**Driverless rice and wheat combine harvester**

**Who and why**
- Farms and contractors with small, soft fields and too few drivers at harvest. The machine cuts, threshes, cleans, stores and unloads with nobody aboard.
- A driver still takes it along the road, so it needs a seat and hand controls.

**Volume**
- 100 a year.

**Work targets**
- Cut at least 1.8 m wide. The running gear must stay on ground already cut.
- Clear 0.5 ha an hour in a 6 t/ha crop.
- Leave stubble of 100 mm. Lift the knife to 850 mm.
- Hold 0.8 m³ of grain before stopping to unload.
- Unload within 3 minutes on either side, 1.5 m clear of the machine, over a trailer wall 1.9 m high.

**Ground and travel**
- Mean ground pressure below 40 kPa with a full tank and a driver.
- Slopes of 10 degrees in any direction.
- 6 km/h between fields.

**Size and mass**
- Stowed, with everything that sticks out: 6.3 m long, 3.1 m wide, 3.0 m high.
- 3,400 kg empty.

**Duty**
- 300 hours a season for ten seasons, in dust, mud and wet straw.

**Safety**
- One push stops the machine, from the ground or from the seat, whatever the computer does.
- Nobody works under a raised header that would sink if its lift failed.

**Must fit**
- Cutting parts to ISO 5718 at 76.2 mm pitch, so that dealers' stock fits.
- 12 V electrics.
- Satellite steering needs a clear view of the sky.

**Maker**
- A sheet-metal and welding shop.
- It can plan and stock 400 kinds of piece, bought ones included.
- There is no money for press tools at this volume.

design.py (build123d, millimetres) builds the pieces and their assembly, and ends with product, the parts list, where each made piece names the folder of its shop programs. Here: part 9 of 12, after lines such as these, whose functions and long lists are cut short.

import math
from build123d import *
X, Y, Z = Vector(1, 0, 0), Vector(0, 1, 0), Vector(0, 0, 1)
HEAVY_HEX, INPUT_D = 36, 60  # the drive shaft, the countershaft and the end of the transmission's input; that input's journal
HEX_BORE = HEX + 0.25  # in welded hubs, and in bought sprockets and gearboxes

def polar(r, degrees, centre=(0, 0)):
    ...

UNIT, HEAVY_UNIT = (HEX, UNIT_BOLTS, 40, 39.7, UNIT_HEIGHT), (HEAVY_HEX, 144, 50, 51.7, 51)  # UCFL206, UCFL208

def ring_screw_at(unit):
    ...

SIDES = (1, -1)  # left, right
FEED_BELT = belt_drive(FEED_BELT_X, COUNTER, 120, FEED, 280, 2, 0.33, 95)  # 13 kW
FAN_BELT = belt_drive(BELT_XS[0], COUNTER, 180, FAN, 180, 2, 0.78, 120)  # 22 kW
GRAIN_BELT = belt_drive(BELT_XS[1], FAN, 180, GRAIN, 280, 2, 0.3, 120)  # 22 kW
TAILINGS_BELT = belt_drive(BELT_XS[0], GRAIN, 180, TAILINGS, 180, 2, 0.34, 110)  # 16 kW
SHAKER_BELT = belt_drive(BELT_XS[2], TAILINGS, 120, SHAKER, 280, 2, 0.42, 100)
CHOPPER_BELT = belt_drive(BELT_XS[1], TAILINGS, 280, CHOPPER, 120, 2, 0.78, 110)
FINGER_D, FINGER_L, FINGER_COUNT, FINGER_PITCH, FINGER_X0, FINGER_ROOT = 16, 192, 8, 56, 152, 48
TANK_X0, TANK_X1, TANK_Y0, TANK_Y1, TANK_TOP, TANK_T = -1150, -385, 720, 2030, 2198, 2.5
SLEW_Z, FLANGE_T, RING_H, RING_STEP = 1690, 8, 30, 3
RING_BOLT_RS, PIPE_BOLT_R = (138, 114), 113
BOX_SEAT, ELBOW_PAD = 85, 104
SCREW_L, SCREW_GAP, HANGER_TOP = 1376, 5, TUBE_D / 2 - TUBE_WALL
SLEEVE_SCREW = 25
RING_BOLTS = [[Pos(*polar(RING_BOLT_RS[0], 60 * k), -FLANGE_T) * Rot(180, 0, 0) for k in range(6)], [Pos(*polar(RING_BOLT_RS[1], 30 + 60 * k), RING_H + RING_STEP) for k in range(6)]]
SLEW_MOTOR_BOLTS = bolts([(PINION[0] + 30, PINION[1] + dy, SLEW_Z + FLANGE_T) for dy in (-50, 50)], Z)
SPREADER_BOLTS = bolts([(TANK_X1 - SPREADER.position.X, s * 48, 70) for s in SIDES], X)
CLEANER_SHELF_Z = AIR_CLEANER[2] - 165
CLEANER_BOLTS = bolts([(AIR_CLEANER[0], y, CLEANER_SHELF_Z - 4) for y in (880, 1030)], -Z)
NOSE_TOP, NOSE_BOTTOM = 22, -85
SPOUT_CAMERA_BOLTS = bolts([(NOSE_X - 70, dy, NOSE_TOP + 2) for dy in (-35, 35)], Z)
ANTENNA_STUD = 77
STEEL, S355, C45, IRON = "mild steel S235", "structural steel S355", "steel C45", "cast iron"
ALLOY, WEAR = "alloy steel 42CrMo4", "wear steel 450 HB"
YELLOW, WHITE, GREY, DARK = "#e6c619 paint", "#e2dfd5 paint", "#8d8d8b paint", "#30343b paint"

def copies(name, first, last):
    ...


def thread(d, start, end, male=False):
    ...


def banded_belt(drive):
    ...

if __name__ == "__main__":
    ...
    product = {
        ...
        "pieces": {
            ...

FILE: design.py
            "Reel ram rod": {"bought": "hydraulic cylinder 32/20 x 175, eye ends for 16 mm pins, 180 bar, with holding valve and stroke potentiometer", "material": "steel", "finish": "chrome", "grams": 881},
            "Idler chain": {"bought": "roller chain 12B-1, simplex, 81 pitches with a cranked link", "material": "steel", "finish": "blackened steel", "grams": 2331},
            "Reel chain": {"bought": "roller chain 12B-1, simplex, 131 pitches with a cranked link", "material": "steel", "finish": "blackened steel", "grams": 3713},
            "Header chain": {"bought": "roller chain 12B-1, simplex, 180 pitches", "material": "steel", "finish": "blackened steel", "grams": 5180},
            "Belt tensioner": {"bought": "rubber-sprung belt tensioner with flat idler 125 x 64 on two ball bearings", "material": "steel", "finish": "zinc steel", "grams": 1010},
            "Belt idler": {"bought": "rubber-sprung belt tensioner with flat idler 125 x 64 on two ball bearings", "material": "steel", "finish": "zinc steel", "grams": 1500},
            "Grain belt": banded_belt(GRAIN_BELT),
            "Shaker belt": banded_belt(SHAKER_BELT),
            "Feed belt": banded_belt(FEED_BELT),
            "Chopper belt": banded_belt(CHOPPER_BELT),
            "Tailings belt": banded_belt(TAILINGS_BELT),
            "Fan belt": banded_belt(FAN_BELT),
            "Rotor lid": {"folder": "rotor_lid", "material": STEEL, "finish": WHITE},
            "Lid hatch": {"folder": "lid_hatch", "material": STEEL, "finish": WHITE},
            "Side cover": {"folder": "side_cover", "material": STEEL, "finish": WHITE},
            "Corner cover": {"folder": "corner_cover", "material": STEEL, "finish": WHITE},
            "Corner cap": {"folder": "corner_cap", "material": STEEL, "finish": WHITE},
            "Front cover": {"folder": "front_cover", "material": STEEL, "finish": WHITE},
            "Belt cover": {"folder": "belt_cover", "material": STEEL, "finish": WHITE},
            "Rear cover": {"folder": "rear_cover", "material": STEEL, "finish": WHITE},
            "Rest fork": {"folder": "rest_fork", "material": STEEL, "finish": WHITE},
            "Lamp arm": {"folder": "lamp_arm", "material": STEEL, "finish": WHITE},
            "Lid end": {"folder": "lid_end", "material": STEEL, "finish": WHITE},
            "Rest post": {"folder": "rest_post", "material": STEEL, "finish": WHITE},
            "Antenna mast": {"folder": "antenna_mast", "material": STEEL, "finish": WHITE},
            "Beacon box": {"folder": "beacon_box", "material": STEEL, "finish": WHITE},
            "Side skirt": {"folder": "side_skirt", "material": STEEL, "finish": YELLOW},
            "Skirt end": {"folder": "skirt_end", "material": STEEL, "finish": YELLOW},
            "Hood side": {"folder": "hood_side", "material": STEEL, "finish": YELLOW},
            "Straw hood": {"folder": "straw_hood", "material": STEEL, "finish": YELLOW},
            "Straw flap": {"folder": "straw_flap", "material": "rubber EPDM", "finish": "black rubber"},
            "Beacon base": {"bought": "rotating beacon 12 V 10 W, amber, M12 stud", "material": "ABS", "finish": "#d8d4c4 plastic", "grams": 450, "threads": [thread(12, (0, 0, 0), (0, 0, -12), male=True)]},
            "Beacon lens": {"bought": "rotating beacon 12 V 10 W, amber, M12 stud", "material": "PC", "finish": "#e8650f plastic", "grams": 200},
            "Stop button": {"bought": "emergency stop button 22 mm, 40 mm head, twist release, 2 NC, 10 A", "material": "PA6", "finish": "#c0281e plastic", "grams": 55, "threads": [thread(22, (0, 0, -1), (0, 0, -14), male=True)]},
            "GNSS antenna": {"bought": "GNSS survey antenna, BeiDou and GPS, on a stud adapter 5/8-11 to M16", "material": "ASA", "finish": "white plastic", "grams": 420, "threads": [thread(16, (0, 0, 0), (0, 0, -10), male=True)]},
            "Tank right side": {"folder": "tank_right_side", "material": STEEL, "finish": WHITE},
            "Tank left side": {"folder": "tank_left_side", "material": STEEL, "finish": WHITE},
            "Screw shield": {"folder": "screw_shield", "material": STEEL, "finish": WHITE},
            "Cleaner shelf": {"folder": "cleaner_shelf", "material": STEEL, "finish": WHITE},
            "Column saddle": {"folder": "column_saddle", "material": STEEL, "finish": WHITE},
            "Column plate": {"folder": "column_plate", "material": STEEL, "finish": WHITE},
            "Swivel flange": {"folder": "swivel_flange", "material": STEEL, "finish": WHITE},
            "Ram shelf": {"folder": "ram_shelf", "material": STEEL, "finish": WHITE},
            "Shelf gusset": {"folder": "shelf_gusset", "material": STEEL, "finish": WHITE},
            "Spout back": {"folder": "spout_back", "material": STEEL, "finish": WHITE},
            "Spout front": {"folder": "spout_front", "material": STEEL, "finish": WHITE},
            "Upper duct": {"folder": "upper_duct", "material": STEEL, "finish": WHITE},
            "Lower duct": {"folder": "lower_duct", "material": STEEL, "finish": WHITE},
            "Spout rib": {"folder": "spout_rib", "material": STEEL, "finish": WHITE},
            "Spout nose": {"folder": "spout_nose", "material": STEEL, "finish": WHITE},
            "Nose top": {"folder": "nose_top", "material": STEEL, "finish": WHITE},
            "Ring gear": {"folder": "ring_gear", "material": WEAR, "finish": WHITE},
            "Tube sleeve": {"folder": "tube_sleeve", "material": STEEL, "finish": WHITE},
            "Tube lug": {"folder": "tube_lug", "material": S355, "finish": WHITE},
            "Slew pinion": {"folder": "slew_pinion", "material": WEAR, "finish": DARK},
            "Tank front": {"folder": "tank_front", "material": STEEL, "finish": WHITE},
            "Tank rear": {"folder": "tank_rear", "material": STEEL, "finish": WHITE},
            "Tank lid": {"folder": "tank_lid", "material": STEEL, "finish": WHITE},
            "Spout hood": {"folder": "spout_hood", "material": STEEL, "finish": WHITE},
            "Pipe flange": {"folder": "pipe_flange", "material": STEEL, "finish": WHITE},
            "Tank outlet": {"folder": "tank_outlet", "material": STEEL, "finish": WHITE},
            "Lower column": {"folder": "lower_column", "material": STEEL, "finish": WHITE},
            "Upper column": {"folder": "upper_column", "material": STEEL, "finish": WHITE},
            "Inner tube": {"folder": "inner_tube", "material": STEEL, "finish": WHITE},
            "Outer tube": {"folder": "outer_tube", "material": STEEL, "finish": WHITE},
            "Elbow": {"folder": "elbow", "material": "cast steel", "finish": WHITE},
            "Spout skirt": {"folder": "spout_skirt", "material": "PP", "finish": "#c9c9c4 plastic"},
            "Unloader motor": {"bought": "orbital hydraulic motor 50 cm3, 115 N m at 160 bar, 27 mm hexagon socket, with speed encoder", "material": "cast iron", "finish": "black paint", "grams": 5200},
            "Unloader motor shaft": {"bought": "orbital hydraulic motor 50 cm3, 115 N m at 160 bar, 27 mm hexagon socket, with speed encoder", "material": "steel", "finish": "bright steel", "grams": 763},
            "Elbow gearbox": {"bought": "bevel gearbox 1:1, 150 N m, sealed, on a stem, 27 mm hexagon sockets", "material": "cast iron", "finish": DARK, "grams": 3300, "threads": [thread(8, (d, -d, BOX_SEAT), (d, -d, BOX_SEAT - 20)) for d in (-10, 10)]},
            "Elbow gearbox shaft": {"bought": "bevel gearbox 1:1, 150 N m, sealed, on a stem, 27 mm hexagon sockets", "material": "steel", "finish": "bright steel", "grams": 523},
            "Swivel outer ring": {"bought": "sealed four-point slewing ring bearing 186 x 300 x 33", "material": "steel", "finish": "blackened steel", "grams": 4858, "threads": [thread(8, (*polar(RING_BOLT_RS[0], 60 * k), 0), (*polar(RING_BOLT_RS[0], 60 * k), 18)) for k in range(6)]},
            "Swivel inner ring": {"bought": "sealed four-point slewing ring bearing 186 x 300 x 33", "material": "steel", "finish": "blackened steel", "grams": 5302, "threads": [thread(8, b.position, b.position - Z * 18) for b in RING_BOLTS[1]]},
            "Slew motor": {"bought": "worm gear motor 12 V 200 W, 115 N m at 9 rpm, self-locking, with encoder and limit switches", "material": "aluminium", "finish": "black paint", "grams": 5200, "threads": [thread(8, (b.position.X, b.position.Y, SLEW_Z), (b.position.X, b.position.Y, SLEW_Z - 18)) for b in SLEW_MOTOR_BOLTS]},
            "Slew motor shaft": {"bought": "worm gear motor 12 V 200 W, 115 N m at 9 rpm, self-locking, with encoder and limit switches", "material": "steel", "finish": "bright steel", "grams": 845},
            "Air cleaner": {"bought": "dry air cleaner 280 x 310 with bands and foot", "material": "steel", "finish": "#1e2226 paint", "grams": 6500, "threads": [thread(8, (b.position.X, b.position.Y, CLEANER_SHELF_Z), (b.position.X, b.position.Y, CLEANER_SHELF_Z + 18)) for b in CLEANER_BOLTS]},
            "Precleaner": {"bought": "cyclone precleaner 180 with dust bowl and clamp, for an 86 mm stack", "material": "PC", "finish": "#bdbab4 plastic", "grams": 600},
            "Intake hose": {"bought": "moulded air intake hose 62 x 70", "material": "rubber EPDM", "finish": "#35373c rubber", "grams": 1700},
            "Hose clip": {"bought": "worm-drive hose clamp 60 to 80, band 12", "material": "stainless steel 304", "finish": "bright steel", "grams": 30},
            "Spout camera": {"bought": "stereo camera with LED lamp 12 V 20 W, IP67", "material": "aluminium", "finish": "black plastic", "grams": 900, "threads": [thread(6, (b.position.X, b.position.Y, NOSE_TOP), (b.position.X, b.position.Y, NOSE_TOP - 14)) for b in SPOUT_CAMERA_BOLTS]},
            "Marker lamp": {"bought": "amber marker lamp 12 V 2 W, self-adhesive", "material": "PC", "finish": "#e8650f plastic", "grams": 60},
            "Tank screw shaft": {"folder": "tank_screw_shaft", "material": S355, "finish": DARK},
            "Screw shaft": {"folder": "screw_shaft", "material": S355, "finish": DARK},
            "Tube ram barrel": {"bought": "hydraulic cylinder 40/25 x 250, eye ends for 20 mm pins, 180 bar, with holding valve and stroke potentiometer", "material": "steel", "finish": "black paint", "grams": 2857},
            "Tube ram rod": {"bought": "hydraulic cylinder 40/25 x 250, eye ends for 20 mm pins, 180 bar, with holding valve and stroke potentiometer", "material": "steel", "finish": "chrome", "grams": 1771},
            "Post foot": {"folder": "post_foot", "material": STEEL, "finish": DARK},
            "Platform floor": {"folder": "platform_floor", "material": STEEL, "finish": DARK},
            "Platform post": {"folder": "platform_post", "material": STEEL, "finish": DARK},
            "Canopy post": {"folder": "canopy_post", "material": STEEL, "finish": WHITE},
            "Camera pole": {"folder": "camera_pole", "material": STEEL, "finish": WHITE},
            "GNSS bar": {"folder": "gnss_bar", "material": STEEL, "finish": WHITE},
            "Front console": {"folder": "front_console", "material": STEEL, "finish": WHITE},
            "Side console": {"folder": "side_console", "material": STEEL, "finish": WHITE},
            "Console lid": {"folder": "console_lid", "material": STEEL, "finish": WHITE},
            "Door rim": {"folder": "door_rim", "material": STEEL, "finish": WHITE},
            "Console top": {"folder": "console_top", "material": STEEL, "finish": WHITE},
            "Console frame": {"folder": "console_frame", "material": STEEL, "finish": WHITE},
            "Door panel": {"folder": "door_panel", "material": STEEL, "finish": WHITE},
            "Door liner": {"folder": "door_liner", "material": STEEL, "finish": WHITE},
            "Antenna beam": {"folder": "antenna_beam", "material": STEEL, "finish": WHITE},
            "Engine hood": {"folder": "engine_hood", "material": STEEL, "finish": GREY},
            "Lever shelf": {"folder": "lever_shelf", "material": STEEL, "finish": GREY},
            "Platform side": {"folder": "platform_side", "material": STEEL, "finish": GREY},
            "Door screen": {"bought": "perforated steel sheet 1.5 mm, Rv 2-3 to DIN 24041, 40% open, cut to size and powder coated", "material": "mild steel S235", "finish": "black paint", "grams": 5400},
            "Handrail": {"folder": "handrail", "material": STEEL, "finish": WHITE},
            "Right mirror arm": {"folder": "right_mirror_arm", "material": STEEL, "finish": "black paint"},
            "Grab handle": {"folder": "grab_handle", "material": STEEL, "finish": WHITE},
            "Camera housing": {"folder": "camera_housing", "material": "PA12", "finish": "#e2dfd5 plastic"},
            "Camera back": {"folder": "camera_back", "material": "PA12", "finish": "#e2dfd5 plastic"},
            "Controller case": {"folder": "controller_case", "material": "PA12", "finish": "black plastic"},
            "Controller lid": {"folder": "controller_lid", "material": "PA12", "finish": "black plastic"},
            "Vehicle board": {"folder": "vehicle_board", "material": "FR4", "finish": "green"},
            "Seat": {"bought": "vinyl tractor seat on slide rails", "material": "foam, vinyl and steel", "finish": "#3a3d47 plastic", "grams": 11000},
            "Joystick": {"bought": "steering and header joystick, 12 V, with boot", "material": "PA6", "finish": "#3b3b3d plastic", "grams": 650},
            "Travel grip": {"bought": "push-on lever grip 56 x 150", "material": "PVC", "finish": "#e2451f plastic", "grams": 70},
            "Clutch grip": {"bought": "push-on lever grip 28 x 75", "material": "PVC", "finish": "#e0a020 plastic", "grams": 25},
            "Switch panel": {"bought": "panel rocker switch pair 12 V 16 A with clamp", "material": "PA6", "finish": "#23262c plastic", "grams": 70},
            "Key switch": {"bought": "key and starter switch 22 mm, 12 V 70 A", "material": "zinc", "finish": "chrome", "grams": 50, "threads": [thread(22, (0, 0, -1), (0, 0, -14), male=True)]},
            "Throttle knob": {"bought": "hand throttle potentiometer 22 mm with knob", "material": "PA6", "finish": "black plastic", "grams": 70, "threads": [thread(22, (0, 0, -1), (0, 0, -14), male=True)]},
            "Radio antenna": {"bought": "rod antenna 433 to 470 MHz, M12 stud", "material": "ABS", "finish": "#2b3340 plastic", "grams": 70, "threads": [thread(12, (0, 0, 0), (0, 0, -ANTENNA_STUD), male=True)]},
            "Mobile antenna": {"bought": "rod antenna 4G and 2.4 GHz, M12 stud", "material": "ABS", "finish": "#2b3340 plastic", "grams": 50, "threads": [thread(12, (0, 0, 0), (0, 0, -ANTENNA_STUD), male=True)]},
            "Display": {"bought": "7 inch terminal 12 V 8 W on a ball arm with M12 stud", "material": "ABS", "finish": "black plastic", "grams": 1100, "threads": [thread(12, (0, 0, 0), (0, 0, 12), male=True)]},
            "Camera module": {"bought": "camera module 12 V 2 W, IP67, 36 mm body with clamp ring", "material": "aluminium", "finish": "black plastic", "grams": 70},
            "Tapping screw": {"bought": "TAPPING 2.9x9.5"},
            "Navigation computer": {"bought": "fanless navigation computer with two-antenna RTK receiver, gyro, radio, CAN and motor bridge, 12 V 30 W", "material": "aluminium", "finish": "black paint", "grams": 1800},
            "Grain trough": {"folder": "grain_trough", "material": STEEL, "finish": DARK},
            "Tailings trough": {"folder": "tailings_trough", "material": STEEL, "finish": DARK},
            "Sieve bearing inner": {"bought": "sealed deep groove ball bearing 61813-2RS, 65 x 85 x 10", "material": "bearing steel 100Cr6", "finish": "bright steel", "grams": 55},
            "Sieve bearing outer": {"bought": "sealed deep groove ball bearing 61813-2RS, 65 x 85 x 10", "material": "bearing steel 100Cr6", "finish": "bright steel", "grams": 75},
            "Inlet bulkhead": {"folder": "inlet_bulkhead", "material": STEEL, "finish": DARK},
            "Concave wire": {"folder": "concave_wire", "material": S355, "finish": DARK},
            "Concave lip": {"folder": "concave_lip", "material": STEEL, "finish": DARK},
            "Chopper disc": {"folder": "chopper_disc", "material": S355, "finish": DARK},
            "Feeder cowl": {"folder": "feeder_cowl", "material": STEEL, "finish": YELLOW},
            "Take up plate": {"folder": "take_up_plate", "material": STEEL, "finish": DARK},
            "Boot door": {"folder": "boot_door", "material": STEEL, "finish": DARK},
            "Travel pulley": {"folder": "travel_pulley", "material": IRON, "finish": DARK},
            "Engine main pulley": {"folder": "engine_main_pulley", "material": IRON, "finish": DARK},
            "Main pulley": {"folder": "main_pulley", "material": IRON, "finish": DARK},
            "Feed drive pulley": {"folder": "feed_drive_pulley", "material": IRON, "finish": DARK},
            "Fan drive pulley": {"folder": "fan_drive_pulley", "material": IRON, "finish": DARK},
            "Heavy pad": {"folder": "heavy_pad", "material": STEEL, "finish": DARK},
            "Heavy bearing housing": {"bought": "oval flanged bearing unit UCFL208 with 36 mm hexagon bore and grub screws, bolts 144 apart", "material": "cast iron", "finish": DARK, "grams": 1300},
            "Heavy bearing ring": {"bought": "oval flanged bearing unit UCFL208 with 36 mm hexagon bore and grub screws, bolts 144 apart", "material": "bearing steel 100Cr6", "finish": "bright steel", "grams": 360, "threads": [thread(6, (0, HEAVY_HEX / 2, ring_screw_at(HEAVY_UNIT)), (0, HEAVY_UNIT[3] / 2, ring_screw_at(HEAVY_UNIT)))]},
            "Bay front": {"folder": "bay_front", "material": STEEL, "finish": YELLOW},
            "Pulley guard": {"folder": "pulley_guard", "material": STEEL, "finish": YELLOW},
            "Skirt stay": {"folder": "skirt_stay", "material": STEEL, "finish": DARK},
            "Bar washer": {"bought": "plain washer ISO 7089, 28 x 50 x 4", "material": "steel", "finish": "zinc steel", "grams": 42},
            "Lever bush": {"bought": "self-lubricating bronze bush 16 x 20 x 15, ISO 4379", "material": "bronze", "finish": "bronze", "grams": 14},
            "Header rib": {"folder": "header_rib", "material": STEEL, "finish": YELLOW},
            "Long shaft guard": {"folder": "long_shaft_guard", "material": STEEL, "finish": YELLOW},
            "Short shaft guard": {"folder": "short_shaft_guard", "material": STEEL, "finish": YELLOW},
            "Knife cover": {"folder": "knife_cover", "material": STEEL, "finish": YELLOW},
            "Auger carrier": {"folder": "auger_carrier", "material": STEEL, "finish": YELLOW},
            "Crank web": {"folder": "crank_web", "material": S355, "finish": DARK},
            "Finger axle": {"folder": "finger_axle", "material": S355, "finish": DARK},
            "Finger pin": {"folder": "finger_pin", "material": S355, "finish": DARK},
            "Finger holder": {"bought": "combine auger finger holder for a 25 mm crank, M12", "material": "PA6-GF30", "finish": "black plastic", "grams": 80, "threads": [thread(12, (0, 0, FINGER_ROOT), (0, 0, FINGER_ROOT - 26))]},
            "Finger guide": {"bought": "combine auger finger guide for 16 mm fingers, bolts 58 apart", "material": "PA6", "finish": "black plastic", "grams": 28},
            "Single flight": {"bought": "cold-rolled helicoid auger flighting 166 x 31 x 140 pitch, 3 mm, right hand, cut to 140", "material": "mild steel S235", "finish": "zinc steel", "grams": 550},
            "Screw hanger": {"bought": "sealed auger hanger bearing with coupling sleeve for 27 mm hexagon, M12 stem", "material": "steel", "finish": "zinc steel", "grams": 480, "threads": [thread(12, (HANGER_TOP, 0, 0), (HANGER_TOP - 24, 0, 0))]},
            "Hanger sleeve": {"bought": "sealed auger hanger bearing with coupling sleeve for 27 mm hexagon, M12 stem", "material": "steel", "finish": "bright steel", "grams": 660, "threads": [thread(8, (0, HEX_BORE / 2, s * SLEEVE_SCREW), (0, 25, s * SLEEVE_SCREW)) for s in SIDES]},
            "Column gusset": {"folder": "column_gusset", "material": STEEL, "finish": WHITE},
            "Blanking plug": {"bought": "rubber blanking grommet for a 110 mm hole, 3 to 4 mm panel", "material": "rubber", "finish": "black rubber", "grams": 65, "flexible": True},
            "Relay box": {"bought": "sealed relay and fuse box 12 V with an 80 A main relay, a 70 A stop relay and a 40 A starter relay, coils 0.2 A, and six blade fuses of 5 to 40 A", "material": "PA6-GF30", "finish": "black plastic", "grams": 460},
            "Inlet cheek": {"folder": "inlet_cheek", "material": STEEL, "finish": DARK},
            "Elevator divider": {"folder": "elevator_divider", "material": STEEL, "finish": DARK},
            "Drive shaft": {"folder": "drive_shaft", "material": ALLOY, "finish": "zinc steel"},
            "Travel belt guard": {"folder": "travel_belt_guard", "material": STEEL, "finish": DARK},
            "Main belt guard": {"folder": "main_belt_guard", "material": STEEL, "finish": DARK},
            "Chain tensioner": {"bought": "rubber-sprung chain tensioner, arm 120, 30 degrees, with a polyethylene shoe for 12B-1", "material": "steel", "finish": "zinc steel", "grams": 1100},
            "Sieve flashing": {"folder": "sieve_flashing", "material": STEEL, "finish": DARK},
            "Straw chute": {"folder": "straw_chute", "material": STEEL, "finish": DARK},
            "Spreader motor": {"bought": "grain spreader: dust-tight gear motor 12 V 8 A 70 W, 1.5 N m at 450 rpm, with wall foot, speed encoder and a dished disc 210 with four vanes", "material": "aluminium", "finish": "black paint", "grams": 2000, "threads": [thread(8, b.position - X * TANK_T, b.position - X * (TANK_T + 16)) for b in SPREADER_BOLTS]},
            "Spreader disc": {"bought": "grain spreader: dust-tight gear motor 12 V 8 A 70 W, 1.5 N m at 450 rpm, with wall foot, speed encoder and a dished disc 210 with four vanes", "material": "steel", "finish": "zinc steel", "grams": 1200},
            "Level switch": {"bought": "capacitive grain level switch M22 x 1, 12 V, with a delay of 2 s", "material": "PBT-GF30", "finish": "black plastic", "grams": 80, "threads": [thread(22, (0, 0, 0), (0, 0, -45), True)]},
            "Wing screw M6x12": {"bought": "wing screw M6 x 12, zinc plated, DIN 316", "material": "steel", "finish": "zinc steel", "grams": 12, "threads": [thread(6, (0, 0, 0), (0, 0, -12), True)]},
            "Header ram lock": {"folder": "header_ram_lock", "material": STEEL, "finish": "#b0201a paint"},
            "Reel ram lock": {"folder": "reel_ram_lock", "material": STEEL, "finish": "#b0201a paint"},
            "Grain head cover": {"folder": "grain_head_cover", "material": STEEL, "finish": DARK},
            "Step": {"folder": "step", "material": S355, "finish": DARK},
            "Drive cheek": {"folder": "drive_cheek", "material": S355, "finish": DARK},
            "Belt box back": {"folder": "belt_box_back", "material": STEEL, "finish": DARK},
            "Crop deflector": {"folder": "crop_deflector", "material": STEEL, "finish": YELLOW},
            "Service hatch": {"folder": "service_hatch", "material": STEEL, "finish": WHITE},
            "Header shaft": {"folder": "header_shaft", "material": S355, "finish": DARK},
            "Control lever": {"bought": "friction-held control lever with potentiometer and detented neutral switch, 250 long", "material": "steel", "finish": "black paint", "grams": 600},
            "Header ram lug": {"folder": "header_ram_lug", "material": S355, "finish": DARK},
            "Large washer": {"bought": "extra large washer ISO 7094, 6.6 x 22 x 2", "material": "steel", "finish": "zinc steel", "grams": 5},
            "Hydraulic unit": {"bought": "hydraulic reservoir 18 l with filter and breather, filled, on one base with a valve block of four 12 V 2 A solenoid sections with load-holding checks, 160 bar, the reel's with a 50:50 flow divider and combiner for 8 l/min, 1.5 %, with end-of-stroke make-up", "material": "steel", "finish": DARK, "grams": 37800},
        },
        "bodies": {
            "frame": ["Track beam-1"],
            "left sprocket": [*copies("Bolt M12x40", 9, 14), "Drive sprocket-1", "Half shaft-1"],
            "right sprocket": [*copies("Bolt M12x40", 15, 20), "Drive sprocket-2", "Half shaft-2"],
            "travel pump": ["Set screw-1", "Transmission input-1", "Travel pulley-1"],
            "left roller 1": ["Hub cap-1", "Mud seal-1", "Roller bearing outer-1", "Roller bearing outer-2", "Track roller-1"],
            "left roller 2": ["Hub cap-2", "Mud seal-2", "Roller bearing outer-3", "Roller bearing outer-4", "Track roller-2"],
            "left roller 3": ["Hub cap-3", "Mud seal-3", "Roller bearing outer-5", "Roller bearing outer-6", "Track roller-3"],
            "left roller 4": ["Hub cap-4", "Mud seal-4", "Roller bearing outer-7", "Roller bearing outer-8", "Track roller-4"],
            "left roller 5": ["Hub cap-5", "Mud seal-5", "Roller bearing outer-9", "Roller bearing outer-10", "Track roller-5"],
            "left roller 6": ["Hub cap-6", "Mud seal-6", "Roller bearing outer-11", "Roller bearing outer-12", "Track roller-6"],
            "left roller 7": ["Hub cap-7", "Mud seal-7", "Roller bearing outer-13", "Roller bearing outer-14", "Track roller-7"],
            "left roller 8": ["Hub cap-8", "Mud seal-8", "Roller bearing outer-15", "Roller bearing outer-16", "Track roller-8"],
            "right roller 1": ["Hub cap-9", "Mud seal-9", "Roller bearing outer-17", "Roller bearing outer-18", "Track roller-9"],
            "right roller 2": ["Hub cap-10", "Mud seal-10", "Roller bearing outer-19", "Roller bearing outer-20", "Track roller-10"],
            "right roller 3": ["Hub cap-11", "Mud seal-11", "Roller bearing outer-21", "Roller bearing outer-22", "Track roller-11"],
            "right roller 4": ["Hub cap-12", "Mud seal-12", "Roller bearing outer-23", "Roller bearing outer-24", "Track roller-12"],
            "right roller 5": ["Hub cap-13", "Mud seal-13", "Roller bearing outer-25", "Roller bearing outer-26", "Track roller-13"],
            "right roller 6": ["Hub cap-14", "Mud seal-14", "Roller bearing outer-27", "Roller bearing outer-28", "Track roller-14"],
            "right roller 7": ["Hub cap-15", "Mud seal-15", "Roller bearing outer-29", "Roller bearing outer-30", "Track roller-15"],
            "right roller 8": ["Hub cap-16", "Mud seal-16", "Roller bearing outer-31", "Roller bearing outer-32", "Track roller-16"],
            "left idler": ["Idler bearing outer-1", "Idler bearing outer-2", "Idler cap-1", "Idler seal-1", "Track idler-1"],
            "right idler": ["Idler bearing outer-3", "Idler bearing outer-4", "Idler cap-2", "Idler seal-2", "Track idler-2"],
            "crankshaft": [
                "Crankshaft-1", "Drive shaft-1", "Engine main pulley-1", "Heavy bearing ring-3", "Heavy bearing ring-4", "Ring screw-32", "Ring screw-33", "Set screw-2",
                "Set screw-3", "Set screw-45", "Travel pulley-2",
            ],
            "travel belt idler": ["Belt idler-1"],
            "fan": [
                "Bearing ring-1", "Bearing ring-2", "Cross shaft-1", *copies("Fan blade", 1, 4), *copies("Fan star", 1, 3), "Pulley 180-1", "Pulley 180-4",
                "Ring screw-1", "Ring screw-2", "Set screw-29", "Set screw-39",
            ],
            "grain auger": [
                "Bearing ring-3", "Bearing ring-11", "Cross auger flighting-1", "Pulley 180-2", "Pulley 280-1", "Ring screw-3", "Ring screw-13", "Screw shaft-1",
                "Set screw-10", "Set screw-30", "Set screw-37", "Sprocket 13-1",
            ],
            "tailings auger": [
                "Bearing ring-4", "Bearing ring-14", "Cross auger flighting-2", "Pulley 120-1", "Pulley 180-3", "Pulley 280-4", "Ring screw-4", "Ring screw-16",
                "Screw shaft-2", "Set screw-12", "Set screw-31", "Set screw-35", "Set screw-38", "Sprocket 13-3",
            ],
            "sieve box": [
                *copies("Bolt M6x20", 9, 24), "Lower sieve-1", *copies("Sieve guide", 1, 4), "Sieve side-1", "Sieve side-2", "Sieve yoke-1", "Sieve yoke-2",
                "Upper sieve-1",
            ],
            "sieve crank": [
                "Bearing ring-5", "Bearing ring-6", "Pulley 280-2", "Ring screw-5", "Ring screw-6", "Set screw-4", "Set screw-5", "Set screw-32", "Shaker shaft-1",
                "Sieve bearing inner-1", "Sieve bearing inner-2", "Sieve eccentric-1", "Sieve eccentric-2",
            ],
            "chopper": [
                "Bearing ring-7", "Bearing ring-8", *copies("Bolt M6x12", 118, 165), *copies("Chopper disc", 1, 8), *copies("Chopper knife", 1, 24), "Chopper tube-1",
                "Cross shaft-2", "Hex hub-1", "Hex hub-2", "Pulley 120-2", "Ring screw-7", "Ring screw-8", "Set screw-6", "Set screw-7", "Set screw-36",
            ],
            "countershaft": [
                "Countershaft-1", "Fan drive pulley-1", "Feed drive pulley-1", "Heavy bearing ring-1", "Heavy bearing ring-2", "Main pulley-1", "Ring screw-10",
                "Ring screw-11", "Rotor gearbox input-1", "Set screw-14", "Set screw-33",
            ],

            "rotor": [
                "Bearing ring-9", "Hex hub-3", "Hex hub-4", "Inlet disc-1", "Inlet drum-1", "Inlet flight-1", "Inlet flight-2", "Ring screw-9",
                *copies("Rotor disc", 1, 3), "Rotor gearbox output-1", "Rotor shaft-1", "Rotor tube-1", "Rotor tube-2", "Set screw-8", "Set screw-9",
                *copies("Toothed bar", 1, 6),
            ],
            "grain elevator": ["Bearing ring-10", "Bearing ring-12", "Ring screw-12", "Ring screw-14", "Set screw-11", "Short shaft-1", "Sprocket 13-2"],
            "tailings elevator": ["Bearing ring-13", "Bearing ring-15", "Ring screw-15", "Ring screw-17", "Set screw-13", "Short shaft-2", "Sprocket 13-4"],
            "thresher clutch": ["Clutch rod-1"],
            "clutch idler": ["Clutch idler-1"],
            "header": [
                "Auger carrier-6", "Auger chain-1", "Bearing housing-16", "Bearing housing-17", "Bearing housing-20", *copies("Bearing housing", 22, 24),
                *copies("Bearing pad", 12, 15), "Bearing ring-21", "Bearing ring-28", "Bearing ring-29", "Bolt M12x100-13", "Bolt M12x100-14",
                *copies("Bolt M12x25", 47, 62), *copies("Bolt M12x25", 67, 70), "Bolt M12x40-25", *copies("Bolt M6x12", 21, 36), "Bolt M6x12-37", "Bolt M6x12-38",
                *copies("Bolt M6x12", 41, 43), *copies("Bolt M6x20", 41, 48), *copies("Bolt M8x20", 52, 83), "Bolt M8x20-86", "Bolt M8x20-87",
                *copies("Bolt M8x20", 165, 168), "Bolt M8x20-173", "Bolt M8x20-174", "Bolt M8x35-1", "Bolt M8x35-2", "Chain cover-1", *copies("Chain slipper", 1, 4),
                "Chain tensioner-1", *copies("Clinch nut M6", 50, 68), *copies("Clinch nut M6", 142, 149), "Crank web-1", "Crank web-2", "Crop deflector-1",
                "Crop deflector-2", "Cutter beam-1", "End knife guard-1", "Feeder cowl-1", "Feeder flange-1", "Feeder floor-1", "Feeder guard-1", "Feeder hatch-1",
                "Feeder lid-1", "Feeder pillar-1", "Feeder pillar-2", "Feeder side-1", "Feeder side-2", "Finger axle-1", "Finger pin-1", "Foot pad-9", "Foot pad-10",
                "Header beam-1", "Header chain-1", "Header post-1", "Header post-2", "Header ram lug-3", "Header ram lug-4", "Header ram pin-2", "Header rib-1",
                "Header rib-2", "Header side-1", "Header side-2", "Header trough-1", "Hex hub-11", "Idler chain-1", "Knife cover-1", "Knife gearbox-1",
                *copies("Knife guard", 1, 12), "Knife hoop-1", "Lamp bracket-1", "Lamp bracket-2", "Lamp glass-1", "Lamp glass-2", "Large washer-1", "Large washer-2",
                "Left divider-1", "Left divider skirt-1", "Left mirror arm-1", "Lever bracket-1", "Lever pin-1", *copies("Long pillar", 3, 5),
                *copies("Long pillar", 8, 11), "Long shaft guard-1", "Mirror-1", "Pivot bush-1", "Pivot bush-2", "Ram beam-1", "Ram stud-1", "Ram stud-2",
                "Reel tower-1", "Reel tower-2", "Right divider-1", "Right divider skirt-1", "Ring screw-23", "Ring screw-30", "Ring screw-31", "Short pillar-1",
                "Short pillar-8", "Short pillar-9", "Short shaft-5", "Short shaft guard-1", "Side doubler-1", "Side doubler-2", "Slat chain-1", "Take up plate-5",
                "Take up plate-6", "Tension lug-7", "Tension lug-8", "Trough beam-1", "Work lamp-1", "Work lamp-2",
            ],
            "feeder drum": [
                "Bearing ring-16", "Bearing ring-17", "Drum end-1", "Drum end-2", "Drum shaft-1", "Feeder drum-1", "Ring screw-18", "Ring screw-19", "Set screw-15",
                "Set screw-16", "Sprocket 27-1", "Sprocket 27-2",
            ],
            "feeder shaft": [
                "Bearing ring-18", "Bearing ring-19", "Cross shaft-3", "Pulley 280-3", "Ring screw-20", "Ring screw-21", *copies("Set screw", 17, 19), "Set screw-34",
                *copies("Sprocket 27", 3, 5),
            ],
            "header ram barrel": ["Header ram barrel-1"],
            "header ram rod": ["Header ram rod-1"],
            "header auger": [
                *copies("Auger carrier", 1, 5), "Auger drum-1", "Bearing housing-21", "Bearing housing-28", "Bearing housing-29", "Bearing ring-20",
                *copies("Bolt M12x25", 75, 80), *copies("Bolt M6x12", 176, 200), *copies("Finger guide", 1, 8), "Hex hub-5", "Hex hub-10", "Long auger flight-1",
                "Ring screw-22", "Set screw-20", "Set screw-25", "Short auger flight-1", "Short shaft-3", "Slip sprocket 37-1",
            ],
            "jackshaft": [
                "Bearing ring-23", "Bearing ring-24", "Header shaft-1", "Knife gearbox input-1", "Ring screw-25", "Ring screw-26", *copies("Set screw", 22, 24),
                "Sprocket 13-5", "Sprocket 13-6", "Sprocket 27-6",
            ],
            "knife crank": [
                "Bearing ring-22", "Follower stud-1", "Hex hub-6", "Knife crank-1", "Knife gearbox output-1", "Knife shaft-1", "Ring screw-24", "Set screw-21",
            ],
            "knife": ["Knife-1"],
            "knife lever": ["Follower stud-2", "Knife lever-1", "Lever bush-1"],
            "reel lift": [
                "Bearing housing-25", "Bearing housing-26", "Bearing pad-16", "Bearing pad-17", *copies("Bolt M12x25", 63, 66), "Bolt M6x12-39", "Bolt M6x12-40",
                "Bolt M6x12-227", "Bolt M6x12-228", "Bolt M8x20-84", "Bolt M8x20-85", "Bolt M8x20-175", "Bolt M8x20-176", "Chain tensioner-2", "Clinch nut M6-188",
                "Clinch nut M6-189", *copies("Follower stud", 3, 5), "Header ram lug-5", "Header ram lug-6", "Idler stud-1", "Large washer-3", "Large washer-4", "Left reel arm-1", "Long pillar-6",
                "Long pillar-7", "Pivot bar-1", "Pivot bolt-1", "Ram stud-3", "Ram stud-4", "Reel chain-1", "Reel guard-1", "Reel guard rim-1", "Right reel arm-1",
                "Short pillar-10", "Short pillar-11", *copies("Thread boss M12", 11, 13),
            ],
            "follower 1": ["Follower roller-3"],
            "follower 2": ["Follower roller-4"],
            "follower 3": ["Follower roller-5"],
            "reel": [
                *copies("Bar bearing", 1, 10), "Bearing ring-25", "Bearing ring-26", *copies("Bolt M6x20", 49, 68), "Header shaft-2", "Hex hub-7", "Hex hub-8",
                "Reel tube-1", *copies("Rim strap", 1, 10), "Ring screw-27", "Ring screw-28", *copies("Set screw", 26, 28), "Slip sprocket 46-1",
                *copies("Spider arm", 1, 10), "Spider disc-1", "Spider disc-2", *copies("Bolt M6x20", 79, 98),
            ],
            "tine bar 1": [
                "Bar crank-1", "Bar journal-1", "Bar washer-1", *copies("Bolt M6x35", 1, 4), *copies("Bolt M6x35", 21, 26), "Bolt M6x35-51", "Bolt M6x35-56",
                *copies("Double tine", 1, 6), "End paddle-1", "End paddle-2", *copies("Large washer", 5, 10), "Tine bar-1",
            ],
            "tine bar 2": [
                "Bar crank-2", "Bar journal-2", "Bar washer-2", *copies("Bolt M6x35", 5, 8), *copies("Bolt M6x35", 27, 32), "Bolt M6x35-52", "Bolt M6x35-57",
                *copies("Double tine", 7, 12), "End paddle-3", "End paddle-4", *copies("Large washer", 11, 16), "Tine bar-2",
            ],
            "tine bar 3": [
                "Bar crank-3", "Bar journal-3", "Bar washer-3", *copies("Bolt M6x35", 9, 12), *copies("Bolt M6x35", 33, 38), "Bolt M6x35-53", "Bolt M6x35-58",
                *copies("Double tine", 13, 18), "End paddle-5", "End paddle-6", *copies("Large washer", 17, 22), "Tine bar-3",
            ],
            "tine bar 4": [
                "Bar crank-4", "Bar journal-4", "Bar washer-4", *copies("Bolt M6x35", 13, 16), *copies("Bolt M6x35", 39, 44), "Bolt M6x35-54", "Bolt M6x35-59",
                *copies("Double tine", 19, 24), "End paddle-7", "End paddle-8", *copies("Large washer", 23, 28), "Tine bar-4",
            ],
            "tine bar 5": [
                "Bar crank-5", "Bar journal-5", "Bar washer-5", *copies("Bolt M6x35", 17, 20), *copies("Bolt M6x35", 45, 50), "Bolt M6x35-55", "Bolt M6x35-60",
                *copies("Double tine", 25, 30), "End paddle-9", "End paddle-10", *copies("Large washer", 29, 34), "Tine bar-5",
            ],
            "control frame": [
                *copies("Bar bearing", 11, 15), *copies("Bolt M6x20", 69, 78), "Control ring-1", *copies("Rim strap", 11, 15), *copies("Spider arm", 11, 15),
                *copies("Bolt M6x20", 99, 108),
            ],
            "reel idler": ["Double sprocket-1"],
            "left reel ram barrel": ["Reel ram barrel-1"],
            "left reel ram rod": ["Reel ram rod-1"],
            "right reel ram barrel": ["Reel ram barrel-2"],
            "right reel ram rod": ["Reel ram rod-2"],
            "grain belt idler": ["Belt idler-2"],
            "shaker belt idler": ["Belt idler-3"],
            "feed belt idler": ["Belt idler-4"],
            "chopper belt idler": ["Belt idler-5"],
            "tailings belt idler": ["Belt idler-6"],
            "fan belt idler": ["Belt idler-7"],
            "tank screw": ["Elbow gearbox shaft-1", *copies("Single flight", 2, 12), "Tank screw shaft-1", "Unloader motor shaft-1"],
            "column screw": ["Elbow gearbox shaft-2", "Elbow gearbox shaft-3", "Screw shaft-3", *copies("Single flight", 13, 21)],
            "slew pinion": ["Hex hub-9", "Set screw-40", "Slew motor shaft-1", "Slew pinion-1"],
            "tube slew": [
                *copies("Bolt M8x20", 141, 146), "Bolt M8x20-157", "Bolt M8x35-5", "Bolt M8x35-6", *copies("Bolt M8x35", 9, 14), "Elbow-2", "Elbow gearbox-2",
                "Ram shelf-1", "Ring gear-1", "Shelf gusset-1", "Swivel flange-1", "Swivel inner ring-1", "Swivel outer ring-2", "Tube lug-1", "Tube lug-2",
                "Tube ram pin-1", "Upper column-1",
            ],
            "link shaft": ["Elbow gearbox shaft-4", "Elbow gearbox shaft-5", "Short shaft-4", "Single flight-1"],
            "tube lift": [
                "Bearing housing-27", "Bearing pad-19", "Bolt M12x25-73", "Bolt M12x25-74", "Bolt M12x25-81", "Bolt M12x25-82", *copies("Bolt M6x12", 88, 97),
                *copies("Bolt M6x12", 207, 210), "Bolt M6x12-225", "Bolt M6x12-226", *copies("Bolt M8x20", 147, 156), "Bolt M8x20-158", "Bolt M8x35-7", "Bolt M8x35-8",
                *copies("Clinch nut M6", 92, 99), *copies("Clinch nut M6", 160, 163), "Clinch nut M6-186", "Clinch nut M6-187", "Elbow-3", "Elbow gearbox-3",
                "Grommet-2", "Inner tube-1", "Lower duct-1", "Nose top-1", "Outer tube-1", "Pipe flange-3", "Pipe flange-4", "Screw hanger-1", "Screw hanger-2",
                "Spout back-1", "Spout camera-1", "Spout front-1", "Spout hood-1", "Spout nose-1", "Spout rib-1", "Spout skirt-1", "Spout skirt-2", "Swivel flange-2",
                "Swivel inner ring-2", "Tube lug-3", "Tube lug-4", "Tube ram pin-2", "Tube sleeve-1", "Upper duct-1",
            ],
            "tube screw": [
                "Bearing ring-27", "Elbow gearbox shaft-6", "Hanger sleeve-1", "Hanger sleeve-2", "Ring screw-29", *copies("Screw shaft", 4, 6),
                *copies("Set screw", 41, 44), *copies("Single flight", 22, 48),
            ],
            "tube ram barrel": ["Tube ram barrel-1"],
            "tube ram rod": ["Tube ram rod-1"],
            "left sieve roller": ["Sieve bearing outer-1"],
            "right sieve roller": ["Sieve bearing outer-2"],
            "crank roller": ["Follower roller-1"],
            "knife roller": ["Follower roller-2"],
            "finger 1": ["Auger finger-1", "Finger holder-1"],
            "finger 2": ["Auger finger-2", "Finger holder-2"],
            "finger 3": ["Auger finger-3", "Finger holder-3"],
            "finger 4": ["Auger finger-4", "Finger holder-4"],
            "finger 5": ["Auger finger-5", "Finger holder-5"],
            "finger 6": ["Auger finger-6", "Finger holder-6"],
            "finger 7": ["Auger finger-7", "Finger holder-7"],
            "finger 8": ["Auger finger-8", "Finger holder-8"],
            "grain spreader": ["Spreader disc-1"],
        },
        "joins": [
            ["Cross beam-1", "Track beam-1", "weld"], ["Track beam-2", "Cross beam-1", "weld"], ["Cross beam-2", "Track beam-2", "weld"],
            ["Cross beam-2", "Track beam-1", "weld"], ["Frame post-1", "Cross beam-1", "weld"], ["Frame post-2", "Cross beam-2", "weld"],
            ["Frame post-3", "Cross beam-1", "weld"], ["Frame post-4", "Cross beam-2", "weld"], ["Bearer-1", "Frame post-1", "weld"],
            ["Bearer-1", "Frame post-3", "weld"], ["Bearer-2", "Frame post-2", "weld"], ["Bearer-2", "Frame post-4", "weld"], ["Long rail-1", "Bearer-1", "weld"],
            ["Long rail-1", "Bearer-2", "weld"], ["Long rail-2", "Bearer-1", "weld"], ["Long rail-2", "Bearer-2", "weld"], ["Thresher rail-1", "Bearer-1", "weld"],
            ["Thresher rail-1", "Bearer-2", "weld"], ["Thresher rail-2", "Bearer-1", "weld"], ["Thresher rail-2", "Bearer-2", "weld"],
            ["Bearer-3", "Thresher rail-1", "weld"], ["Bearer-3", "Long rail-1", "weld"], ["Bearer-3", "Long rail-2", "weld"], ["Bearer-3", "Thresher rail-2", "weld"],
            ["Under rail-1", "Long rail-1", "weld"], ["Under rail-2", "Long rail-1", "weld"], ["Under rail-3", "Long rail-2", "weld"],
            ["Under rail-4", "Long rail-2", "weld"], ["Thread boss M12-1", "Track beam-1", "weld"], ["Thread boss M12-2", "Track beam-1", "weld"],
            ["Thread boss M12-3", "Track beam-1", "weld"], ["Thread boss M12-4", "Track beam-2", "weld"], ["Thread boss M12-5", "Track beam-2", "weld"],
            ["Thread boss M12-6", "Track beam-2", "weld"], ["Carrier post-1", "Track beam-1", "weld"], ["Carrier post-2", "Track beam-2", "weld"],
            ["Axle cheek-1", "Track beam-1", "weld"], ["Axle cheek-2", "Track beam-1", "weld"], ["Axle cheek-3", "Track beam-2", "weld"],
            ["Axle cheek-4", "Track beam-2", "weld"], ["Axle plate-1", "Axle cheek-1", "weld"], ["Axle plate-1", "Axle cheek-2", "weld"],
            ["Axle plate-2", "Axle cheek-4", "weld"], ["Axle plate-2", "Axle cheek-3", "weld"], ["Tension lug-1", "Track beam-1", "weld"],
            ["Tension lug-2", "Track beam-2", "weld"], ["Roller axle-1", "Track beam-1", "weld"], ["Roller axle-2", "Track beam-1", "weld"],
            ["Roller axle-3", "Track beam-1", "weld"], ["Roller axle-4", "Track beam-1", "weld"], ["Roller axle-5", "Track beam-1", "weld"],
            ["Roller axle-6", "Track beam-1", "weld"], ["Roller axle-7", "Track beam-1", "weld"], ["Roller axle-8", "Carrier post-1", "weld"],
            ["Roller axle-9", "Track beam-2", "weld"], ["Roller axle-10", "Track beam-2", "weld"], ["Roller axle-11", "Track beam-2", "weld"],
            ["Roller axle-12", "Track beam-2", "weld"], ["Roller axle-13", "Track beam-2", "weld"], ["Roller axle-14", "Track beam-2", "weld"],
            ["Roller axle-15", "Track beam-2", "weld"], ["Roller axle-16", "Carrier post-2", "weld"], ["Thread boss M8-1", "Track beam-1", "weld"],
            ["Thread boss M8-2", "Track beam-1", "weld"], ["Thread boss M8-3", "Track beam-1", "weld"], ["Thread boss M8-4", "Track beam-1", "weld"],
            ["Thread boss M8-5", "Track beam-2", "weld"], ["Thread boss M8-6", "Track beam-2", "weld"], ["Thread boss M8-7", "Track beam-2", "weld"],
            ["Thread boss M8-8", "Track beam-2", "weld"], ["Thread boss M8-9", "Thresher rail-1", "weld"], ["Thread boss M8-10", "Thresher rail-1", "weld"],
            ["Thread boss M8-11", "Thresher rail-1", "weld"], ["Thread boss M8-12", "Thresher rail-1", "weld"], ["Thread boss M8-13", "Thresher rail-1", "weld"],
            ["Thread boss M8-14", "Thresher rail-2", "weld"], ["Thread boss M8-15", "Thresher rail-2", "weld"], ["Thread boss M8-16", "Thresher rail-2", "weld"],
            ["Thread boss M8-17", "Thresher rail-2", "weld"], ["Thread boss M8-18", "Thresher rail-2", "weld"], ["Thread boss M8-19", "Long rail-1", "weld"],
            ["Thread boss M8-20", "Long rail-1", "weld"], ["Thread boss M8-21", "Long rail-2", "weld"], ["Thread boss M8-22", "Long rail-2", "weld"],
            ["Engine deck-1", "Long rail-1", "weld"], ["Engine deck-1", "Long rail-2", "weld"], ["Clinch nut M8-1", "Engine deck-1", "press"],
            ["Clinch nut M8-2", "Engine deck-1", "press"], ["Clinch nut M8-3", "Engine deck-1", "press"], ["Clinch nut M8-4", "Engine deck-1", "press"],
            ["Clinch nut M8-5", "Engine deck-1", "press"], ["Clinch nut M8-6", "Engine deck-1", "press"], ["Clinch nut M8-7", "Engine deck-1", "press"],
            ["Clinch nut M8-8", "Engine deck-1", "press"], ["Clinch nut M8-9", "Engine deck-1", "press"], ["Clinch nut M8-10", "Engine deck-1", "press"],
            ["Clinch nut M8-11", "Engine deck-1", "press"], ["Clinch nut M8-12", "Engine deck-1", "press"], ["Clinch nut M8-13", "Engine deck-1", "press"],
            ["Clinch nut M8-14", "Engine deck-1", "press"], ["Clinch nut M8-15", "Engine deck-1", "press"], ["Clinch nut M8-16", "Engine deck-1", "press"],
            ["Rear deck-1", "Long rail-2", "weld"], ["Rear deck-1", "Long rail-1", "weld"], ["Clinch nut M8-17", "Rear deck-1", "press"],
            ["Clinch nut M8-18", "Rear deck-1", "press"], ["Clinch nut M8-19", "Rear deck-1", "press"], ["Clinch nut M8-20", "Rear deck-1", "press"],
            ["Clinch nut M8-21", "Rear deck-1", "press"], ["Clinch nut M8-22", "Rear deck-1", "press"], ["Header ram lug-1", "Cross beam-1", "weld"],
            ["Header ram lug-2", "Cross beam-1", "weld"], ["Idler slide-2", "Idler slide-1", "weld"], ["Idler axle-1", "Idler slide-1", "weld"],
            ["Idler axle-1", "Idler slide-2", "weld"], ["Idler slide-4", "Idler slide-3", "weld"], ["Idler axle-2", "Idler slide-4", "weld"],
            ["Idler axle-2", "Idler slide-3", "weld"], ["Roller bearing outer-1", "Track roller-1", "press"], ["Roller bearing outer-2", "Track roller-1", "press"],
            ["Mud seal-1", "Track roller-1", "press"], ["Roller bearing outer-3", "Track roller-2", "press"], ["Roller bearing outer-4", "Track roller-2", "press"],
            ["Mud seal-2", "Track roller-2", "press"], ["Roller bearing outer-5", "Track roller-3", "press"], ["Roller bearing outer-6", "Track roller-3", "press"],
            ["Mud seal-3", "Track roller-3", "press"], ["Roller bearing outer-7", "Track roller-4", "press"], ["Roller bearing outer-8", "Track roller-4", "press"],
            ["Mud seal-4", "Track roller-4", "press"], ["Roller bearing outer-9", "Track roller-5", "press"], ["Roller bearing outer-10", "Track roller-5", "press"],
            ["Mud seal-5", "Track roller-5", "press"], ["Roller bearing outer-11", "Track roller-6", "press"], ["Roller bearing outer-12", "Track roller-6", "press"],
            ["Mud seal-6", "Track roller-6", "press"], ["Roller bearing outer-13", "Track roller-7", "press"], ["Roller bearing outer-14", "Track roller-7", "press"],
            ["Mud seal-7", "Track roller-7", "press"], ["Roller bearing outer-15", "Track roller-8", "press"], ["Roller bearing outer-16", "Track roller-8", "press"],
            ["Mud seal-8", "Track roller-8", "press"], ["Roller bearing outer-17", "Track roller-9", "press"], ["Roller bearing outer-18", "Track roller-9", "press"],
            ["Mud seal-9", "Track roller-9", "press"], ["Roller bearing outer-19", "Track roller-10", "press"], ["Roller bearing outer-20", "Track roller-10", "press"],
            ["Mud seal-10", "Track roller-10", "press"], ["Roller bearing outer-21", "Track roller-11", "press"],
            ["Roller bearing outer-22", "Track roller-11", "press"], ["Mud seal-11", "Track roller-11", "press"],
            ["Roller bearing outer-23", "Track roller-12", "press"], ["Roller bearing outer-24", "Track roller-12", "press"],
            ["Mud seal-12", "Track roller-12", "press"], ["Roller bearing outer-25", "Track roller-13", "press"],
            ["Roller bearing outer-26", "Track roller-13", "press"], ["Mud seal-13", "Track roller-13", "press"],
            ["Roller bearing outer-27", "Track roller-14", "press"], ["Roller bearing outer-28", "Track roller-14", "press"],
            ["Mud seal-14", "Track roller-14", "press"], ["Roller bearing outer-29", "Track roller-15", "press"],
            ["Roller bearing outer-30", "Track roller-15", "press"], ["Mud seal-15", "Track roller-15", "press"],
            ["Roller bearing outer-31", "Track roller-16", "press"], ["Roller bearing outer-32", "Track roller-16", "press"],
            ["Mud seal-16", "Track roller-16", "press"], ["Idler bearing outer-1", "Track idler-1", "press"], ["Idler bearing outer-2", "Track idler-1", "press"],
            ["Idler seal-1", "Track idler-1", "press"], ["Idler bearing outer-3", "Track idler-2", "press"], ["Idler bearing outer-4", "Track idler-2", "press"],
            ["Idler seal-2", "Track idler-2", "press"], ["Axle circlip-1", "Roller axle-1", "snap"], ["Axle circlip-2", "Roller axle-2", "snap"],
            ["Axle circlip-3", "Roller axle-3", "snap"], ["Axle circlip-4", "Roller axle-4", "snap"], ["Axle circlip-5", "Roller axle-5", "snap"],
            ["Axle circlip-6", "Roller axle-6", "snap"], ["Axle circlip-7", "Roller axle-7", "snap"], ["Axle circlip-8", "Roller axle-8", "snap"],
            ["Axle circlip-9", "Roller axle-9", "snap"], ["Axle circlip-10", "Roller axle-10", "snap"], ["Axle circlip-11", "Roller axle-11", "snap"],
            ["Axle circlip-12", "Roller axle-12", "snap"], ["Axle circlip-13", "Roller axle-13", "snap"], ["Axle circlip-14", "Roller axle-14", "snap"],
            ["Axle circlip-15", "Roller axle-15", "snap"], ["Axle circlip-16", "Roller axle-16", "snap"], ["Hub cap-1", "Track roller-1", "press"],
            ["Hub cap-2", "Track roller-2", "press"], ["Hub cap-3", "Track roller-3", "press"], ["Hub cap-4", "Track roller-4", "press"],
            ["Hub cap-5", "Track roller-5", "press"], ["Hub cap-6", "Track roller-6", "press"], ["Hub cap-7", "Track roller-7", "press"],
            ["Hub cap-8", "Track roller-8", "press"], ["Hub cap-9", "Track roller-9", "press"], ["Hub cap-10", "Track roller-10", "press"],
            ["Hub cap-11", "Track roller-11", "press"], ["Hub cap-12", "Track roller-12", "press"], ["Hub cap-13", "Track roller-13", "press"],
            ["Hub cap-14", "Track roller-14", "press"], ["Hub cap-15", "Track roller-15", "press"], ["Hub cap-16", "Track roller-16", "press"],
            ["Idler circlip-1", "Idler axle-1", "snap"], ["Idler circlip-2", "Idler axle-2", "snap"], ["Idler cap-1", "Track idler-1", "press"],
            ["Idler cap-2", "Track idler-2", "press"], ["Clinch nut M6-1", "Right thresher wall-1", "press"], ["Clinch nut M6-2", "Right thresher wall-1", "press"],
            ["Clinch nut M6-3", "Right thresher wall-1", "press"], ["Clinch nut M6-4", "Right thresher wall-1", "press"],
            ["Clinch nut M6-5", "Right thresher wall-1", "press"], ["Clinch nut M6-6", "Right thresher wall-1", "press"],
            ["Clinch nut M6-7", "Right thresher wall-1", "press"], ["Clinch nut M6-8", "Right thresher wall-1", "press"],
            ["Clinch nut M6-9", "Right thresher wall-1", "press"], ["Clinch nut M6-10", "Right thresher wall-1", "press"],
            ["Clinch nut M6-11", "Right thresher wall-1", "press"], ["Clinch nut M6-12", "Right thresher wall-1", "press"],
            ["Clinch nut M6-13", "Right thresher wall-1", "press"], ["Clinch nut M6-14", "Right thresher wall-1", "press"],
            ["Clinch nut M6-15", "Right thresher wall-1", "press"], ["Clinch nut M6-16", "Right thresher wall-1", "press"],
            ["Clinch nut M6-17", "Right thresher wall-1", "press"], ["Clinch nut M6-18", "Right thresher wall-1", "press"],
            ["Clinch nut M6-19", "Right thresher wall-1", "press"], ["Clinch nut M6-20", "Right thresher wall-1", "press"],
            ["Clinch nut M6-21", "Right thresher wall-1", "press"], ["Thresher front wall-1", "Right thresher wall-1", "weld"],
            ["Thresher rear wall-1", "Right thresher wall-1", "weld"], ["Inlet ramp-1", "Right thresher wall-1", "weld"],
            ["Inlet ramp-1", "Thresher front wall-1", "weld"], ["Fan scroll-1", "Right thresher wall-1", "weld"], ["Grain trough-1", "Right thresher wall-1", "weld"],
            ["Tailings trough-1", "Right thresher wall-1", "weld"], ["Chopper floor-1", "Right thresher wall-1", "weld"], ["Chopper comb-1", "Chopper floor-1", "weld"],
            ["Chopper comb-1", "Right thresher wall-1", "weld"], ["Left thresher wall-1", "Thresher rail-2", "weld"],
            ["Clinch nut M6-22", "Left thresher wall-1", "press"], ["Clinch nut M6-23", "Left thresher wall-1", "press"],
            ["Clinch nut M6-24", "Left thresher wall-1", "press"], ["Clinch nut M6-25", "Left thresher wall-1", "press"],
            ["Clinch nut M6-26", "Left thresher wall-1", "press"], ["Clinch nut M6-27", "Left thresher wall-1", "press"],
            ["Clinch nut M6-28", "Left thresher wall-1", "press"], ["Clinch nut M6-29", "Left thresher wall-1", "press"],
            ["Clinch nut M6-30", "Left thresher wall-1", "press"], ["Clinch nut M6-31", "Left thresher wall-1", "press"],
            ["Clinch nut M6-32", "Left thresher wall-1", "press"], ["Clinch nut M6-33", "Left thresher wall-1", "press"],
            ["Clinch nut M6-34", "Left thresher wall-1", "press"], ["Clinch nut M6-35", "Left thresher wall-1", "press"],
            ["Clinch nut M6-36", "Left thresher wall-1", "press"], ["Clinch nut M6-37", "Left thresher wall-1", "press"],
            ["Heavy pad-1", "Thresher front wall-1", "weld"], ["Pivot cheek-1", "Thresher front wall-1", "weld"], ["Pivot cheek-2", "Thresher front wall-1", "weld"],
            ["Pivot tie-1", "Thresher front wall-1", "weld"], ["Foot pad-1", "Left thresher wall-1", "weld"], ["Foot pad-2", "Left thresher wall-1", "weld"],
            ["Foot pad-3", "Left thresher wall-1", "weld"], ["Foot pad-4", "Left thresher wall-1", "weld"], ["Foot pad-5", "Left thresher wall-1", "weld"],
            ["Foot pad-6", "Left thresher wall-1", "weld"], ["Foot pad-7", "Right thresher wall-1", "weld"], ["Heavy pad-2", "Left thresher wall-1", "weld"],
            ["Bearing pad-1", "Left thresher wall-1", "weld"], ["Bearing pad-2", "Left thresher wall-1", "weld"], ["Bearing pad-3", "Left thresher wall-1", "weld"],
            ["Heavy pad-3", "Right thresher wall-1", "weld"], ["Bearing pad-4", "Right thresher wall-1", "weld"], ["Bearing pad-5", "Right thresher wall-1", "weld"],
            ["Bearing pad-6", "Right thresher wall-1", "weld"], ["Bearing pad-7", "Left thresher wall-1", "weld"], ["Bearing pad-8", "Left thresher wall-1", "weld"],
            ["Bearing pad-9", "Thresher rear wall-1", "weld"], ["Frame post-5", "Left thresher wall-1", "weld"], ["Frame post-6", "Left thresher wall-1", "weld"],
            ["Cover rail-1", "Frame post-5", "weld"], ["Cover rail-1", "Frame post-6", "weld"], ["Thread boss M8-23", "Cover rail-1", "weld"],
            ["Thread boss M8-24", "Cover rail-1", "weld"], ["Thread boss M8-25", "Cover rail-1", "weld"], ["Thread boss M8-26", "Cover rail-1", "weld"],
            ["Thread boss M8-27", "Cover rail-1", "weld"], ["Thread boss M8-28", "Cover rail-1", "weld"], ["Thread boss M8-29", "Cover rail-1", "weld"],
            ["Thread boss M8-30", "Cover rail-1", "weld"], ["Thread boss M8-31", "Cover rail-1", "weld"], ["Thread boss M8-32", "Cover rail-1", "weld"],
            ["Thread boss M8-33", "Cover rail-1", "weld"], ["Hood pillar-1", "Left thresher wall-1", "weld"], ["Hood pillar-2", "Left thresher wall-1", "weld"],
            ["Long pillar-1", "Right thresher wall-1", "weld"], ["Long pillar-2", "Right thresher wall-1", "weld"], ["Fan star-1", "Cross shaft-1", "weld"],
            ["Fan star-2", "Cross shaft-1", "weld"], ["Fan star-3", "Cross shaft-1", "weld"], ["Fan blade-1", "Fan star-1", "weld"],
            ["Fan blade-1", "Fan star-3", "weld"], ["Fan blade-1", "Fan star-2", "weld"], ["Fan blade-2", "Fan star-2", "weld"], ["Fan blade-2", "Fan star-3", "weld"],
            ["Fan blade-2", "Fan star-1", "weld"], ["Fan blade-3", "Fan star-1", "weld"], ["Fan blade-3", "Fan star-3", "weld"], ["Fan blade-3", "Fan star-2", "weld"],
            ["Fan blade-4", "Fan star-1", "weld"], ["Fan blade-4", "Fan star-2", "weld"], ["Fan blade-4", "Fan star-3", "weld"],
            ["Cross auger flighting-1", "Screw shaft-1", "weld"], ["Cross auger flighting-2", "Screw shaft-2", "weld"], ["Sieve side-1", "Upper sieve-1", "weld"],
            ["Sieve side-2", "Upper sieve-1", "weld"], ["Lower sieve-1", "Sieve side-1", "weld"], ["Lower sieve-1", "Sieve side-2", "weld"],
            ["Chopper disc-1", "Chopper tube-1", "weld"], ["Chopper disc-2", "Chopper tube-1", "weld"], ["Chopper disc-3", "Chopper tube-1", "weld"],
            ["Chopper disc-4", "Chopper tube-1", "weld"], ["Chopper disc-5", "Chopper tube-1", "weld"], ["Chopper disc-6", "Chopper tube-1", "weld"],
            ["Chopper disc-7", "Chopper tube-1", "weld"], ["Chopper disc-8", "Chopper tube-1", "weld"], ["Hex hub-1", "Chopper tube-1", "weld"],
            ["Hex hub-2", "Chopper tube-1", "weld"], ["Concave bar-1", "Concave hoop-1", "weld"], ["Concave bar-2", "Concave hoop-1", "weld"],
            ["Concave bar-3", "Concave hoop-1", "weld"], ["Concave bar-4", "Concave hoop-1", "weld"], ["Concave bar-5", "Concave hoop-1", "weld"],
            ["Concave bar-6", "Concave hoop-1", "weld"], ["Concave bar-7", "Concave hoop-1", "weld"], ["Concave bar-8", "Concave hoop-1", "weld"],
            ["Concave bar-9", "Concave hoop-1", "weld"], ["Concave bar-10", "Concave hoop-1", "weld"], ["Concave bar-11", "Concave hoop-1", "weld"],
            ["Concave bar-12", "Concave hoop-1", "weld"], ["Concave bar-13", "Concave hoop-1", "weld"], ["Concave bar-14", "Concave hoop-1", "weld"],
            ["Concave bar-15", "Concave hoop-1", "weld"], ["Concave bar-16", "Concave hoop-1", "weld"], ["Concave bar-17", "Concave hoop-1", "weld"],
            ["Concave bar-18", "Concave hoop-1", "weld"], ["Concave bar-19", "Concave hoop-1", "weld"], ["Concave bar-20", "Concave hoop-1", "weld"],
            ["Concave bar-21", "Concave hoop-1", "weld"], ["Concave bar-22", "Concave hoop-1", "weld"], ["Concave bar-23", "Concave hoop-1", "weld"],
            ["Concave bar-24", "Concave hoop-1", "weld"], ["Concave bar-25", "Concave hoop-1", "weld"], ["Concave bar-26", "Concave hoop-1", "weld"],
